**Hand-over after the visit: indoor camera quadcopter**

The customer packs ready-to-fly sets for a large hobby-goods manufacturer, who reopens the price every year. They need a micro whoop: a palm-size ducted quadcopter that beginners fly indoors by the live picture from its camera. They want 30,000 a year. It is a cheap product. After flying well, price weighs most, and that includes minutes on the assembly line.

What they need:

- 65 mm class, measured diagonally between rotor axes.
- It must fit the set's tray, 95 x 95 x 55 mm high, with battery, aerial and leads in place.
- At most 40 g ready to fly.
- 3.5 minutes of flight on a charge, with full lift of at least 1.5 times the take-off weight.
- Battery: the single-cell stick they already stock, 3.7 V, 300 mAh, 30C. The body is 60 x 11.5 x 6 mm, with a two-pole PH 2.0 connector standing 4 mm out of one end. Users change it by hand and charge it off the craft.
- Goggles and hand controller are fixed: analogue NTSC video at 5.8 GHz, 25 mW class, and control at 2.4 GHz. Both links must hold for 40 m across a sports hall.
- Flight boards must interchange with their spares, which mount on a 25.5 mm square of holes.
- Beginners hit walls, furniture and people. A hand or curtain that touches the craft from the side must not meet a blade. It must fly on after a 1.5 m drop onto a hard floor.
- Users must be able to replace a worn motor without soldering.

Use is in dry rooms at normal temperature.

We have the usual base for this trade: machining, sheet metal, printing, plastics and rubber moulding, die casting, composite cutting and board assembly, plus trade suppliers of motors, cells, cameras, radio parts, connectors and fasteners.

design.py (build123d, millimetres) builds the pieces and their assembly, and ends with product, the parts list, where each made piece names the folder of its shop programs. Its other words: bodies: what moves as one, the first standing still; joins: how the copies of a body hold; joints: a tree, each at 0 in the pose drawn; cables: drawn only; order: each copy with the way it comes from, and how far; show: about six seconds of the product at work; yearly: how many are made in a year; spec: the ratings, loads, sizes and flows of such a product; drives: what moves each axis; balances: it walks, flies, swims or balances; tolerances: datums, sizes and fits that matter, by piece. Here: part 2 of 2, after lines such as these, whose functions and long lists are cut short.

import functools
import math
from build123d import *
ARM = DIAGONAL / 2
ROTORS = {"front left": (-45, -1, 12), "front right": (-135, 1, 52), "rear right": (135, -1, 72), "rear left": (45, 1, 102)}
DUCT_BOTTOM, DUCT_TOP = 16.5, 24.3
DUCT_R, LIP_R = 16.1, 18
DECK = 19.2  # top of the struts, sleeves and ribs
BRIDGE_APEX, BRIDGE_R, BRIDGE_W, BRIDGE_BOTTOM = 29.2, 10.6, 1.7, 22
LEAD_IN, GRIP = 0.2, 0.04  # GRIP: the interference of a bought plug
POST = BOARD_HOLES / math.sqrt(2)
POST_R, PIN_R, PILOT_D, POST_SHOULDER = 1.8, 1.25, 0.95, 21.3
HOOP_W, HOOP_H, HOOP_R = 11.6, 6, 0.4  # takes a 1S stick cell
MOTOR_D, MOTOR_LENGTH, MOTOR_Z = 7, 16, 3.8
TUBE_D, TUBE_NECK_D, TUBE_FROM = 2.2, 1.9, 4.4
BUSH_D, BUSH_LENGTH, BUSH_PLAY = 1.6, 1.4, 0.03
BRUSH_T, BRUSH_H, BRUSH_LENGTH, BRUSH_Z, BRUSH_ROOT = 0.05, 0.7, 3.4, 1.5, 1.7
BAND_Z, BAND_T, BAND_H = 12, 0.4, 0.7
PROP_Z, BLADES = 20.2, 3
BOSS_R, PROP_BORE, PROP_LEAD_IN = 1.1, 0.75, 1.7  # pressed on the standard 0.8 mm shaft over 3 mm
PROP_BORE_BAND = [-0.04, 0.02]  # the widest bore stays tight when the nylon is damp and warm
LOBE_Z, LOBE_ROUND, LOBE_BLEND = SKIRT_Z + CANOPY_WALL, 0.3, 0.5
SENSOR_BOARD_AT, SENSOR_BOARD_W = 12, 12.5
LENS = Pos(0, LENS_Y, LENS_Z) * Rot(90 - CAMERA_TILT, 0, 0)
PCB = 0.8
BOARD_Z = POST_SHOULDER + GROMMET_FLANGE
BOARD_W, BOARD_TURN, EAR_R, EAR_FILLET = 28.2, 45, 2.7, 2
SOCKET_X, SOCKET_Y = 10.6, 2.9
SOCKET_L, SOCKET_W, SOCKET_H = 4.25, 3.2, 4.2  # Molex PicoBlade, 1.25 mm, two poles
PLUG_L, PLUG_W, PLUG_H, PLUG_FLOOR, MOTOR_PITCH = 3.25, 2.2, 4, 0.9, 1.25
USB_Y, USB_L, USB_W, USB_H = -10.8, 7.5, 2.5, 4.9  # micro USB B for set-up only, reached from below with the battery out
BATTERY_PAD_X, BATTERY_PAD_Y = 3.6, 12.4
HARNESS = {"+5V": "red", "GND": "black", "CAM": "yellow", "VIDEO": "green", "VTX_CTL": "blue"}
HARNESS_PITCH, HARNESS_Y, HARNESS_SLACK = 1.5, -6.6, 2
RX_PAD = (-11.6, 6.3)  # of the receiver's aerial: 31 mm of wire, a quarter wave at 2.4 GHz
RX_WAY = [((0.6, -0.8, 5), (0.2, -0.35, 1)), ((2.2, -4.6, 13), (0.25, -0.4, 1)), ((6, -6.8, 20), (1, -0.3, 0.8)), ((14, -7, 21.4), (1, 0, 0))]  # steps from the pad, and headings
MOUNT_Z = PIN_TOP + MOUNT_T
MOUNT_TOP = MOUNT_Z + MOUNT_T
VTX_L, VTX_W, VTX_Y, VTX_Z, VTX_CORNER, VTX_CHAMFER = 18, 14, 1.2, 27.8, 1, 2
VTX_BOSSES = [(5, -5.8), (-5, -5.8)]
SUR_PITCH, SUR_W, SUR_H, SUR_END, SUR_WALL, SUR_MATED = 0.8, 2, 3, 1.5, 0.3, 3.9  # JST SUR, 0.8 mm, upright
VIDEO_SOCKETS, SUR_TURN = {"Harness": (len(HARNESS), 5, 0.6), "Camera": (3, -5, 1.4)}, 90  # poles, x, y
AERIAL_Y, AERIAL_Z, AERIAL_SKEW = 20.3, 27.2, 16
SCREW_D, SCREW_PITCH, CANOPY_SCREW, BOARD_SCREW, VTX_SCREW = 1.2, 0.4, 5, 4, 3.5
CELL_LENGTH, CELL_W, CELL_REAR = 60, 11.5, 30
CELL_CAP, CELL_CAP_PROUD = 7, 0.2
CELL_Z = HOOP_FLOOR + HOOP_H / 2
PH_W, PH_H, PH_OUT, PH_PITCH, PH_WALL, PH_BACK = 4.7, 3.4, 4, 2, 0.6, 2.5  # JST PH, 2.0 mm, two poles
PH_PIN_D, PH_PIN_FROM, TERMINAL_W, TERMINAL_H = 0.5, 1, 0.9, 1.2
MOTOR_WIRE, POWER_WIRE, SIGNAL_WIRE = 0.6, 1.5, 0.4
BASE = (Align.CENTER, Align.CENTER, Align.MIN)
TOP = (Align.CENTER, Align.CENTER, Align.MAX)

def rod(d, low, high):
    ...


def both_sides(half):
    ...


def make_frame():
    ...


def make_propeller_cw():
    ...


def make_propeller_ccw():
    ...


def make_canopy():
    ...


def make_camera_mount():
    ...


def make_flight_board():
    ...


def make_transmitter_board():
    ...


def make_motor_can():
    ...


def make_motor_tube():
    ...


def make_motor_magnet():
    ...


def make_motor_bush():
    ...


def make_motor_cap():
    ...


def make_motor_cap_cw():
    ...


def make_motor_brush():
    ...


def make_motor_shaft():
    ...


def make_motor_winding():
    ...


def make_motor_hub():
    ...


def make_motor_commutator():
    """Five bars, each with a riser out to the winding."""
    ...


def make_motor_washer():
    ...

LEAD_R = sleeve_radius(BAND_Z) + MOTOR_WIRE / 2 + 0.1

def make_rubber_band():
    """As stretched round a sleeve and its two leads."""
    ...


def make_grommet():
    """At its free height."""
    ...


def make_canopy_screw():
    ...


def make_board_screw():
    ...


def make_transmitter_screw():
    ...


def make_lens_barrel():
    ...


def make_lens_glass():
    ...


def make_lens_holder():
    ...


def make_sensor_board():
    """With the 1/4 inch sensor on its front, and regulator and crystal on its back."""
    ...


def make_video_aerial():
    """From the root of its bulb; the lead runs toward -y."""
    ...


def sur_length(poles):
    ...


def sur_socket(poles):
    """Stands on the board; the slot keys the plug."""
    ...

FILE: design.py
def sur_plug(poles):
    with BuildPart() as plug:
        with Locations((0, 0, 2 * SUR_WALL)):
            Box(sur_length(poles) - SUR_END + GRIP, SUR_W - 2 * SUR_WALL, SUR_MATED - 2 * SUR_WALL, align=BASE)
            chamfer(plug.edges().group_by(Axis.Z)[0], LEAD_IN)
        with Locations((0, 0, SUR_MATED)):
            Box(sur_length(poles) - SUR_WALL, SUR_W - 2 * SUR_WALL, SUR_MATED - SUR_H - LEAD_IN, align=TOP)
            Box(0.8, SUR_W / 2, SUR_MATED - SUR_H / 2 - LEAD_IN, align=(Align.CENTER, Align.MIN, Align.MAX))
    return plug.part


def make_harness_socket():
    return sur_socket(VIDEO_SOCKETS["Harness"][0])


def make_harness_plug():
    return sur_plug(VIDEO_SOCKETS["Harness"][0])


def make_camera_socket():
    return sur_socket(VIDEO_SOCKETS["Camera"][0])


def make_camera_plug():
    return sur_plug(VIDEO_SOCKETS["Camera"][0])


def make_motor_socket():
    """Hangs under the board; the slot keys the plug."""
    with BuildPart() as socket:
        Box(SOCKET_L, SOCKET_W, SOCKET_H, align=TOP)
        with Locations((0, 0, -PLUG_FLOOR)):
            Box(PLUG_L, PLUG_W, SOCKET_H, align=TOP, mode=Mode.SUBTRACT)
        with Locations((0, SOCKET_W / 2, -PLUG_FLOOR - 1)):
            Box(1, SOCKET_W, SOCKET_H, align=TOP, mode=Mode.SUBTRACT)
    return socket.part


def make_motor_plug():
    with BuildPart() as plug:
        with Locations((0, 0, -PLUG_FLOOR)):
            Box(PLUG_L + GRIP, PLUG_W, PLUG_H, align=TOP)
            chamfer(plug.edges().group_by(Axis.Z)[-1], LEAD_IN)
        with Locations((0, PLUG_W / 2, -PLUG_FLOOR - 1.2)):
            Box(0.8, 0.8, PLUG_H - 1.2, align=TOP)
    return plug.part


def make_usb_socket():
    """Micro USB B: the mouth is 6.9 x 1.85."""
    with BuildPart() as socket:
        with BuildSketch():
            Polygon(*both_sides([(USB_L / 2 - 0.8, -USB_W / 2), (USB_L / 2, -0.2), (USB_L / 2, USB_W / 2)]), align=None)
        extrude(amount=USB_H, dir=(0, 0, -1))
        with BuildSketch(Plane.XY.offset(-USB_H)):
            Polygon(*both_sides([(2.75, -0.925), (3.45, -0.1), (3.45, 0.925)]), align=None)
            with Locations((0, 0.3)):
                Rectangle(5, 0.6, mode=Mode.SUBTRACT)
        extrude(amount=3.5, dir=(0, 0, 1), mode=Mode.SUBTRACT)
    return socket.part


def make_battery_cell():
    """The foil pouch; z runs toward the plug."""
    with BuildPart() as cell:
        with BuildSketch(Plane.XY.offset(-CELL_CAP)):
            RectangleRounded(CELL_W, HOOP_H, 1.2)
        extrude(amount=CELL_CAP - CELL_LENGTH)
        chamfer(cell.edges().group_by(Axis.Z)[0], 0.8)
    return cell.part


def make_battery_cap():
    with BuildPart() as cap:
        with BuildSketch():
            RectangleRounded(CELL_W + 2 * CELL_CAP_PROUD, HOOP_H + 2 * CELL_CAP_PROUD, 0.8)
        extrude(amount=-CELL_CAP)
        Box(PH_W, PH_H, PH_OUT, align=BASE)
        with Locations((0, PH_H / 2)):
            Box(1, 0.8, PH_OUT, align=BASE)
        with Locations((0, 0, -CELL_CAP)), GridLocations(PH_PITCH, 0, 2, 1):
            Box(TERMINAL_W, TERMINAL_H, CELL_CAP + PH_OUT - PH_WALL, align=BASE, mode=Mode.SUBTRACT)
            Cylinder(PH_PIN_D / 2 + 0.1, CELL_CAP + PH_OUT, align=BASE, mode=Mode.SUBTRACT)
    return cap.part


def make_battery_terminal():
    """A tab of the cell with the contact that takes one pin."""
    with BuildPart() as terminal:
        with Locations((0, 0, -CELL_CAP)):
            Box(TERMINAL_W, TERMINAL_H, CELL_CAP + PH_OUT - PH_WALL, align=BASE)
        Cylinder(PH_PIN_D / 2, PH_OUT, align=BASE, mode=Mode.SUBTRACT)
    return terminal.part


def make_battery_pin():
    with BuildPart() as pin:
        add(rod(PH_PIN_D, PH_PIN_FROM, PH_OUT + PH_BACK))
        chamfer(pin.edges().sort_by(Axis.Z)[0], 0.1)
    return pin.part


def make_battery_plug():
    with BuildPart() as plug:
        Box(PH_W + 2 * PH_WALL, PH_H + 2 * PH_WALL, PH_OUT + PH_BACK, align=BASE)
        chamfer(plug.edges().group_by(Axis.Z)[-1], 0.4)
        Box(PH_W - GRIP, PH_H, PH_OUT, align=BASE, mode=Mode.SUBTRACT)
        with GridLocations(PH_PITCH, 0, 2, 1):
            Cylinder(PH_PIN_D / 2, PH_OUT + PH_BACK, align=BASE, mode=Mode.SUBTRACT)
        with Locations((0, PH_H / 2)):
            Box(1.1, 2, PH_OUT, align=BASE, mode=Mode.SUBTRACT)
    return plug.part


# ---------------------------------------------------------------- places and wiring

def corner(rotor, z=0):
    """On a rotor's axis, with +x pointing away from the centre."""
    return Rot(0, 0, ROTORS[rotor][0]) * Pos(ARM, 0, z)


def socket_at(rotor):
    axis = corner(rotor).position
    return math.copysign(SOCKET_X, axis.X), math.copysign(SOCKET_Y, axis.Y)


def video_socket(name):
    return Pos(*VIDEO_SOCKETS[name][1:], VTX_Z + PCB) * Rot(0, 0, SUR_TURN)


def video_pole(name, k):
    """Where the wire of pin k + 1 leaves its plug."""
    return (video_socket(name) * Pos((k - (VIDEO_SOCKETS[name][0] - 1) / 2) * SUR_PITCH, 0, SUR_MATED)).position


def wire(d, colour, *stations):
    """A lead through stations (point, direction), all fast to the airframe."""
    return {"d": d, "finish": f"{colour} plastic", "through": [["airframe", list(Vector(point)), list(Vector(way).normalized())] for point, way in stations]}


def motor_lead(rotor, side, colour):
    """From the cap through the foot's notch, up the sleeve under the band, below the inner strut and up into the plug."""
    place, bend, y = corner(rotor), 3.1 * MOTOR_WIRE, -side * MOTOR_WIRE * 0.55
    low, up, down, inward = DUCT_BOTTOM - MOTOR_WIRE, (0, 0, 1), (0, 0, -1), -corner(rotor).position
    on = lambda x, z: (place * Pos(x, y, z)).position
    x_plug, y_plug = socket_at(rotor)
    pole = Vector(x_plug + side * math.copysign(MOTOR_PITCH / 2, y_plug), y_plug, BOARD_Z - PLUG_FLOOR - PLUG_H)
    across = Vector(0, -math.copysign(1, y_plug), 0)
    return wire(MOTOR_WIRE, colour, (on(2 * bend - LEAD_R, MOTOR_Z), down), (on(bend - LEAD_R, MOTOR_Z - bend), inward), (on(-LEAD_R, MOTOR_Z), up), (on(-LEAD_R, BAND_Z), up),
                (on(-LEAD_R, low - bend), up), (on(-LEAD_R - bend, low), inward), (on(-DUCT_R + 2, low), inward),
                (pole - across * 2.4 - Vector(0, 0, 2.4), across), (pole, up))


def battery_lead(side, colour):
    """From the plug in a half turn up and forward, under the rear bridge and past the post to its pad."""
    bend, start = 3.05 * POWER_WIRE, Vector(side * PH_PITCH / 2, CELL_REAR + PH_OUT + PH_BACK, CELL_Z)
    pad, over_wall = side * BATTERY_PAD_X, (DECK + BRIDGE_BOTTOM) / 2
    return wire(POWER_WIRE, colour, (start, (0, 1, 0)), (start + Vector(0, bend, bend), (0, 0, 1)), (start + Vector(0, 0, 2 * bend), (0, -1, 0)),
                ((pad * 0.8, BRIDGE_APEX, over_wall), (side * 0.2, -1, 0)), ((pad, BATTERY_PAD_Y + 4, over_wall), (0, -1, 0)), ((pad, BATTERY_PAD_Y, BOARD_Z), (0, -0.75, 1)))


def receiver_aerial():
    """Stands up from its pad and follows the inside of the dome toward the crown, clear of the boards and the cell."""
    pad = Vector(*RX_PAD, BOARD_Z + PCB)
    return wire(SIGNAL_WIRE, "white", (pad, (0, 0, 1)), *((pad + Vector(step), way) for step, way in RX_WAY))


def harness_lead(k, colour):
    """From the flight board to the left under the transmitter, and with a half twist in a slack loop round its edge down into the plug."""
    land, pole, bend = Vector((k - 2) * HARNESS_PITCH, HARNESS_Y, BOARD_Z + PCB), video_pole("Harness", k), 4 * SIGNAL_WIRE
    low, under, loop = (MOUNT_TOP + VTX_Z) / 2 - 0.6, video_pole("Harness", len(HARNESS) - 1 - k).Y, bend + k * SIGNAL_WIRE * 0.55
    side = pole.X + 2 * loop
    return wire(SIGNAL_WIRE, colour, (land, (0, 0, 1)), ((land.X, land.Y + bend, low), (0, 1, 0)), ((land.X, under - bend, low), (0, 1, 0)), ((land.X + bend, under, low), (1, 0, 0)),
                ((side - bend, under, low), (1, 0, 0)), ((side, under, low + bend), (0, 0, 1)), ((side, pole.Y, pole.Z + HARNESS_SLACK), (0, 0, 1)),
                ((side - loop, pole.Y, pole.Z + HARNESS_SLACK + loop), (-1, 0, 0)), (pole + Vector(0, 0, HARNESS_SLACK), (0, 0, -1)), (pole, (0, 0, -1)))


def camera_lead(k, colour):
    """From the back of the sensor board in a slack bow down into the plug."""
    back, pole = (LENS * Pos((k - 1) * HARNESS_PITCH, 3.5, -SENSOR_BOARD_AT - PCB)).position, video_pole("Camera", k)
    return wire(SIGNAL_WIRE, colour, (back, LENS.z_axis.direction * -1), (Vector(back.X, pole.Y + 1, back.Z - 3.5) * 0.6 + Vector(pole.X, pole.Y + 1, back.Z - 3.5) * 0.4, (-1, 0.5, -1)), (pole, (0, 0, -1)))


if __name__ == "__main__":
    motors = [corner(rotor, MOTOR_Z) for rotor in ROTORS]
    hands = [hand for _, hand, _ in ROTORS.values()]
    caps = {hand: [m for m, own in zip(motors, hands) if own == hand] for hand in (-1, 1)}
    brushes = [m * Rot(0, 0, turn) * Pos(hand * (BRUSH_ROOT + 0.5 - BRUSH_LENGTH / 2), 0) for m, hand in zip(motors, hands) for turn in (0, 180)]
    props = {hand: [Pos(corner(rotor, PROP_Z).position) * Rot(0, 0, angle) for rotor, (_, own, angle) in ROTORS.items() if own == hand] for hand in (-1, 1)}
    sockets = [Pos(*socket_at(rotor), BOARD_Z) * Rot(0, 0, 180 * (socket_at(rotor)[0] < 0)) for rotor in ROTORS]
    battery = Pos(0, CELL_REAR, CELL_Z) * Rot(-90, 0, 0)
    poles = [battery * Pos(side * PH_PITCH / 2, 0) for side in (1, -1)]
    copies = lambda piece, places: [place * piece for place in places]
    assembly = Compound(children=[
        Location() * make_frame(),  # Frame-1
        Location() * make_canopy(),  # Canopy-1
        *copies(make_propeller_cw(), props[-1]),  # Propeller CW
        *copies(make_propeller_ccw(), props[1]),  # Propeller CCW
        *copies(make_motor_can(), motors),  # Motor can
        *copies(make_motor_tube(), motors),  # Motor bearing tube
        *copies(make_motor_magnet(), motors),  # Motor magnet
        *copies(make_motor_bush(), [m * Pos(0, 0, z) for m in motors for z in (TUBE_FROM, MOTOR_LENGTH - BUSH_LENGTH)]),  # Motor bush
        *copies(make_motor_cap(), caps[1]),  # Motor cap
        *copies(make_motor_cap_cw(), caps[-1]),  # Motor cap CW
        *copies(make_motor_brush(), brushes),  # Motor brush
        *copies(make_motor_shaft(), motors),  # Motor shaft
        *copies(make_motor_winding(), motors),  # Motor winding
        *copies(make_motor_hub(), motors),  # Motor hub
        *copies(make_motor_commutator(), motors),  # Motor commutator
        *copies(make_motor_washer(), motors),  # Motor thrust washer
        *copies(make_rubber_band(), [corner(rotor, BAND_Z) for rotor in ROTORS]),  # Rubber band
        Pos(0, 0, BOARD_Z) * Rot(0, 0, BOARD_TURN) * make_flight_board(),  # Flight board-1
        *copies(make_motor_socket(), sockets),  # Motor socket
        *copies(make_motor_plug(), sockets),  # Motor plug
        Pos(0, USB_Y, BOARD_Z) * make_usb_socket(),  # USB socket-1
        *copies(make_grommet(), [Rot(0, 0, turn) * Pos(POST, 0, POST_SHOULDER) for turn in (0, 90, 180, 270)]),  # Grommet
        Location() * make_camera_mount(),  # Camera mount-1
        Pos(0, 0, VTX_Z) * make_transmitter_board(),  # Transmitter board-1
        Pos(0, AERIAL_Y, AERIAL_Z) * make_video_aerial(),  # Video aerial-1
        video_socket("Harness") * make_harness_socket(),  # Harness socket-1
        video_socket("Harness") * make_harness_plug(),  # Harness plug-1
        video_socket("Camera") * make_camera_socket(),  # Camera socket-1
        video_socket("Camera") * make_camera_plug(),  # Camera plug-1
        LENS * make_lens_barrel(),  # Lens barrel-1
        LENS * make_lens_glass(),  # Lens glass-1
        LENS * make_lens_holder(),  # Lens holder-1
        LENS * make_sensor_board(),  # Sensor board-1
        *copies(make_board_screw(), [Pos(0, y, MOUNT_Z) for y in (POST, -POST)]),  # Board screw
        *copies(make_canopy_screw(), [Pos(x, 0, LOBE_Z) for x in (POST, -POST)]),  # Canopy screw
        *copies(make_transmitter_screw(), [Pos(x, y, VTX_Z + PCB) for x, y in VTX_BOSSES]),  # Transmitter screw
        battery * make_battery_cell(),  # Battery cell-1
        battery * make_battery_cap(),  # Battery cap-1
        *copies(make_battery_terminal(), poles),  # Battery terminal
        battery * make_battery_plug(),  # Battery plug-1
        *copies(make_battery_pin(), poles),  # Battery plug pin
    ])

MOTOR = "coreless brushed DC motor 0716, 7 x 16 mm, 3.7 V 2 A, 19000 rpm/V, from a set of two CW (red and blue leads) and two CCW (white and black)"
CAMERA = "FPV camera module, 1/4 inch NTSC sensor, M8 lens 120 degrees, 5 V 0.4 W"
BATTERY = "lithium polymer stick battery 1S 3.7 V 300 mAh 30C with PH 2.0 plug"
CONNECTOR = "PH 2.0 mating connector, 2 poles, solid pins"
PROPELLERS = dict(zip(ROTORS, ("Propeller CW-1", "Propeller CCW-1", "Propeller CW-2", "Propeller CCW-2")))
CAPS = ("Motor cap CW-1", "Motor cap-1", "Motor cap CW-2", "Motor cap-2")
LEADS = {-1: ("red", "blue"), 1: ("white", "black")}  # by hand: plus, minus
FOUR = range(1, 5)
stator = lambda n: [*(f"Motor {name}-{n}" for name in ("can", "bearing tube", "magnet")), CAPS[n - 1]] + [f"Motor {name}-{2 * n - k}" for name in ("bush", "brush") for k in (1, 0)]
rotor_of = lambda n: [f"Motor {name}-{n}" for name in ("shaft", "winding", "hub", "commutator", "thrust washer")]
thread = lambda length: [{"male": True, "d": SCREW_D, "pitch": -SCREW_PITCH, "from": [0, 0, 0], "to": [0, 0, -length]}]
UP, DOWN = [0, 0, 1], [0, 0, -1]

product = {
    "name": "65 mm brushed whoop FPV quadcopter",
    "yearly": 30000,
    "pieces": {
        "Frame": {"folder": "frame", "material": "PP", "finish": "#f2f1f6 plastic"},
        "Canopy": {"folder": "canopy", "material": "PP", "finish": "#3f8ff0 plastic"},
        "Propeller CW": {"folder": "propeller_cw", "material": "PA6", "finish": "#2a8ff8 plastic"},
        "Propeller CCW": {"folder": "propeller_ccw", "material": "PA6", "finish": "#2a8ff8 plastic"},
        "Camera mount": {"folder": "camera_mount", "material": "PP", "finish": "black plastic"},
        "Flight board": {"folder": "flight_board", "material": "FR4", "finish": "black plastic"},
        "Transmitter board": {"folder": "transmitter_board", "material": "FR4", "finish": "black plastic"},
        "Motor can": {"bought": MOTOR, "material": "steel DC01", "finish": "nickel", "grams": 1.3},
        "Motor bearing tube": {"bought": MOTOR, "material": "brass C360", "finish": "brass", "grams": 0.1},
        "Motor magnet": {"bought": MOTOR, "material": "neodymium", "finish": "dark grey paint", "grams": 0.8},
        "Motor bush": {"bought": MOTOR, "material": "sintered bronze", "finish": "bronze", "grams": 0.015},
        "Motor cap": {"bought": MOTOR, "material": "PBT-GF30", "finish": "white plastic", "grams": 0.05},
        "Motor cap CW": {"bought": MOTOR, "material": "PBT-GF30", "finish": "black plastic", "grams": 0.05},
        "Motor brush": {"bought": MOTOR, "material": "phosphor bronze", "finish": "brass", "grams": 0.001},
        "Motor shaft": {"bought": MOTOR, "material": "stainless steel 420", "finish": "steel", "grams": 0.08},
        "Motor winding": {"bought": MOTOR, "material": "copper", "finish": "copper", "grams": 0.55},
        "Motor hub": {"bought": MOTOR, "material": "PBT-GF30", "finish": "white plastic", "grams": 0.025},
        "Motor commutator": {"bought": MOTOR, "material": "copper", "finish": "copper", "grams": 0.015},
        "Motor thrust washer": {"bought": MOTOR, "material": "PTFE", "finish": "white plastic", "grams": 0.002},
        "Rubber band": {"bought": "rubber band 6 x 0.7 mm", "material": "rubber NR", "finish": "#dccca6 rubber", "grams": 0.01},
        "Motor socket": {"bought": "PicoBlade 1.25 mm socket, 2 poles, upright", "material": "PA6", "finish": "#f0ead8 plastic", "grams": 0.05},
        "Motor plug": {"bought": "PicoBlade 1.25 mm plug, 2 poles, with crimp contacts", "material": "PA6", "finish": "white plastic", "grams": 0.04},
        "Harness socket": {"bought": "JST SUR 0.8 mm socket, 5 poles, upright", "material": "PA6", "finish": "#f0ead8 plastic", "grams": 0.04},
        "Harness plug": {"bought": "JST SUR 0.8 mm plug, 5 poles, with contacts", "material": "PA6", "finish": "white plastic", "grams": 0.03},
        "Camera socket": {"bought": "JST SUR 0.8 mm socket, 3 poles, upright", "material": "PA6", "finish": "#f0ead8 plastic", "grams": 0.03},
        "Camera plug": {"bought": "JST SUR 0.8 mm plug, 3 poles, with contacts", "material": "PA6", "finish": "white plastic", "grams": 0.02},
        "USB socket": {"bought": "micro USB B socket, upright", "material": "stainless steel 304", "finish": "nickel", "grams": 0.25},
        "Grommet": {"bought": "damping grommet for flight boards, 4.4 x 3.3 mm", "material": "silicone", "finish": "black rubber", "grams": 0.03},
        "Video aerial": {"bought": "5.8 GHz coaxial sleeve dipole in shrink tube", "material": "copper", "finish": "#26242a rubber", "grams": 0.6},
        "Lens barrel": {"bought": CAMERA, "material": "PC", "finish": "black plastic", "grams": 0.6},
        "Lens glass": {"bought": CAMERA, "material": "glass", "finish": "#4a4854 plastic", "grams": 0.1},
        "Lens holder": {"bought": CAMERA, "material": "PC", "finish": "black plastic", "grams": 0.15},
        "Sensor board": {"bought": CAMERA, "material": "FR4", "finish": "#1c3a2a plastic", "grams": 0.45},
        "Board screw": {"bought": "thread-forming screw 1.2 x 4, flanged cross head", "material": "steel", "finish": "nickel", "grams": 0.06, "threads": thread(BOARD_SCREW)},
        "Canopy screw": {"bought": "thread-forming screw 1.2 x 5, flanged cross head", "material": "steel", "finish": "nickel", "grams": 0.07, "threads": thread(CANOPY_SCREW)},
        "Transmitter screw": {"bought": "thread-forming screw 1.2 x 3.5, flanged cross head", "material": "steel", "finish": "nickel", "grams": 0.05, "threads": thread(VTX_SCREW)},
        "Battery cell": {"bought": BATTERY, "material": "aluminium laminate pouch", "finish": "#e4e6ea plastic", "grams": 7.4},
        "Battery cap": {"bought": BATTERY, "material": "ABS", "finish": "black plastic", "grams": 0.45},
        "Battery terminal": {"bought": BATTERY, "material": "phosphor bronze", "finish": "nickel", "grams": 0.08},
        "Battery plug": {"bought": CONNECTOR, "material": "PA6", "finish": "white plastic", "grams": 0.15},
        "Battery plug pin": {"bought": CONNECTOR, "material": "brass C360", "finish": "nickel", "grams": 0.01},
    },
    "bodies": {"airframe": ["Frame-1"], **{f"{rotor} rotor": [*rotor_of(n), PROPELLERS[rotor]] for n, rotor in zip(FOUR, ROTORS)}},
    "joins": [
        *([f"Motor can-{n}", "Frame-1", "press"] for n in FOUR),
        *([PROPELLERS[rotor], f"Motor shaft-{n}", "press"] for n, rotor in zip(FOUR, ROTORS)),
        *([f"Rubber band-{n}", "Frame-1", "press"] for n in FOUR),  # it holds by its own stretch
        *([f"Motor socket-{n}", "Flight board-1", "solder"] for n in FOUR),
        *([f"Motor plug-{n}", f"Motor socket-{n}", "press"] for n in FOUR),  # a friction lock that pulls apart by hand; its contacts are not drawn
        ["USB socket-1", "Flight board-1", "solder"],
        *([f"{name} socket-1", "Transmitter board-1", "solder"] for name in VIDEO_SOCKETS),
        *([f"{name} plug-1", f"{name} socket-1", "press"] for name in VIDEO_SOCKETS),  # friction locks like the motor plugs
        ["Video aerial-1", "Transmitter board-1", "solder"],
        ["Video aerial-1", "Camera mount-1", "snap"],
        ["Lens glass-1", "Lens barrel-1", "glue"],
        ["Lens barrel-1", "Lens holder-1", "glue"],  # screwed in on M8 x 0.5 and locked in focus; the thread is not drawn
        ["Lens holder-1", "Sensor board-1", "glue"],
        ["Lens barrel-1", "Camera mount-1", "snap"],
        ["Battery cell-1", "Frame-1", "clamp"],  # the hoop's sprung floor pinches it against the rails; it slides out by hand for charging
        ["Battery plug-1", "Battery cap-1", "press"],  # pulled off by hand after every flight
    ],
    "joints": [{"name": rotor, "type": "hinge", "on": "airframe", "moves": f"{rotor} rotor", "at": list(corner(rotor, PROP_Z).position), "axis": [0, 0, hand]} for rotor, (_, hand, _) in ROTORS.items()],
    # 0.5 mN m an ampere: the motor gives 0.8 mN m at 50,000 rpm and 1 mN m at 2 A. These blades take that peak at about 44,000 rpm,
    # and should lift 15 to 20 g each against the 8 g that a hover asks.
    "drives": [{"joint": rotor, "by": [f"Motor can-{n}", f"Motor shaft-{n}"], "rated": 0.0008, "peak": 0.001, "speed": 300000} for n, rotor in zip(FOUR, ROTORS)],
    "balances": True,
    "tolerances": {name: {"features": [{"at": [PROP_BORE / 2, 0, PROP_LEAD_IN + 1], "size": PROP_BORE_BAND}]} for name in ("Propeller CW", "Propeller CCW")},
    # Cell rail: 3.7 V, 9 A from the battery, through the PH 2.0 plug and the red and black leads to W1 and W2. There is no switch: the plug isolates.
    # The mean draw is 5 A, this and the motors' peak are above the plugs' lasting ratings, for the 3.5 minutes of a flight.
    # Motors: 2 A each at full throttle, from the cell rail through sockets J1 to J4, all with plus on pin 2, and a pair of leads: red (plus) and blue on the clockwise
    #   motors, white (plus) and black on the others. Q1 to Q4 (5 A lasting) switch them low-side, with freewheel diodes D1 to D4. No brakes, no encoders.
    # A blocked motor (0.67 ohm, and 0.12 in cell, leads and switch) takes 4.7 A: the firmware ramps the start and disarms after a crash
    #   or a lost link. It is not part of this design; the gates are pulled down until the processor drives them.
    # 5 V rail: 0.45 A from the step-up U5, which holds it down to the cut-off. 0.3 A of it may go by the red and black wires of the harness to the transmitter and on to the camera.
    # 3.3 V rail: 0.15 A from the regulator U6, which the 5 V rail feeds, for processor, receiver, overlay and the gyro U2 on the board's SPI bus; the divider R6, R7 reads the cell.
    # USB: on the bench it feeds the 5 V rail through D5. The step-up's diode D8 keeps it from the cell, which is charged off the craft.
    #   The TVS array U8 at the socket clamps both data lines and the bus voltage.
    # Transmitter: its own 3.3 V, about 0.1 A, from a step-down converter. The harness plugs into its J2, the camera into its J3.
    # Camera: its video goes by the yellow wires to the overlay U4 and by the green one to the transmitter; the blue one sets the channel.
    "cables": [
        *(motor_lead(rotor, side, colour) for rotor, (_, hand, _) in ROTORS.items() for side, colour in zip((hand, -hand), LEADS[hand])),
        battery_lead(1, "red"), battery_lead(-1, "black"), receiver_aerial(),
        *(harness_lead(k, colour) for k, colour in enumerate(HARNESS.values())),
        *(camera_lead(k, colour) for k, colour in enumerate(list(HARNESS.values())[:3])),
    ],

    # Motors and camera come with their leads and plugs on, and the motors' are threaded through the sleeves first. Battery lead, receiver aerial and harness
    # are soldered to the flight board on the bench; the harness's plug goes through the mount's window. Nothing is soldered in the frame.
    "order": [
        {"put": ["Frame-1"]},
        *({"put": stator(n) + rotor_of(n), "from": UP, "travel": 22} for n in FOUR),
        {"put": [f"Rubber band-{n}" for n in FOUR], "from": DOWN, "travel": 15},
        {"group": "flight board", "steps": [
            {"put": ["Flight board-1"]},
            {"put": [*(f"Motor socket-{n}" for n in FOUR), "USB socket-1"], "from": DOWN, "travel": 8},
            {"put": [f"Grommet-{n}" for n in FOUR], "from": UP, "travel": 5}]},
        {"put": ["@flight board"], "from": UP, "travel": 18},
        {"put": ["Camera mount-1"], "from": UP, "travel": 32},
        {"put": ["Board screw-1", "Board screw-2"], "from": UP, "travel": 40},
        {"group": "transmitter", "steps": [
            {"put": ["Transmitter board-1"]},
            {"put": ["Harness socket-1", "Camera socket-1"], "from": UP, "travel": 6},
            {"put": ["Video aerial-1"], "from": DOWN, "travel": 6}]},
        {"put": ["@transmitter"], "from": UP, "travel": 44},
        {"put": ["Transmitter screw-1", "Transmitter screw-2"], "from": UP, "travel": 54},
        {"put": ["Harness plug-1"], "from": UP, "travel": 30},
        {"put": ["Lens barrel-1", "Lens glass-1", "Lens holder-1", "Sensor board-1"], "from": list(LENS.y_axis.direction), "travel": 52},
        {"put": ["Camera plug-1"], "from": UP, "travel": 30},
        {"put": [f"Motor plug-{n}" for n in FOUR], "from": DOWN, "travel": 12},
        {"put": ["Canopy-1"], "path": [list(LENS.z_axis.direction * 3.4), [0, 0, 76]]},
        {"put": ["Canopy screw-1", "Canopy screw-2"], "from": UP, "travel": 88},
        {"put": list(PROPELLERS.values()), "from": UP, "travel": 36},
        {"put": ["Battery cell-1", "Battery cap-1", "Battery terminal-1", "Battery terminal-2"], "from": [0, 1, 0], "travel": 62},
        {"put": ["Battery plug-1", "Battery plug pin-1", "Battery plug pin-2"], "from": [0, 1, 0], "travel": 72},
    ],
    "show": [
        {"move": {rotor: 720 for rotor in ROTORS}, "seconds": 2},
        {"move": {rotor: 3600 for rotor in ROTORS}, "seconds": 4, "steady": True},
    ],
    # 25 g dry and 8 g of battery; a charge of 1.1 Wh lasts 3.5 minutes
    "spec": {"size": [82, 82.5, 47.7], "grams": 33, "volts": 3.7, "watts": 19, "run_hours": 0.058},
}
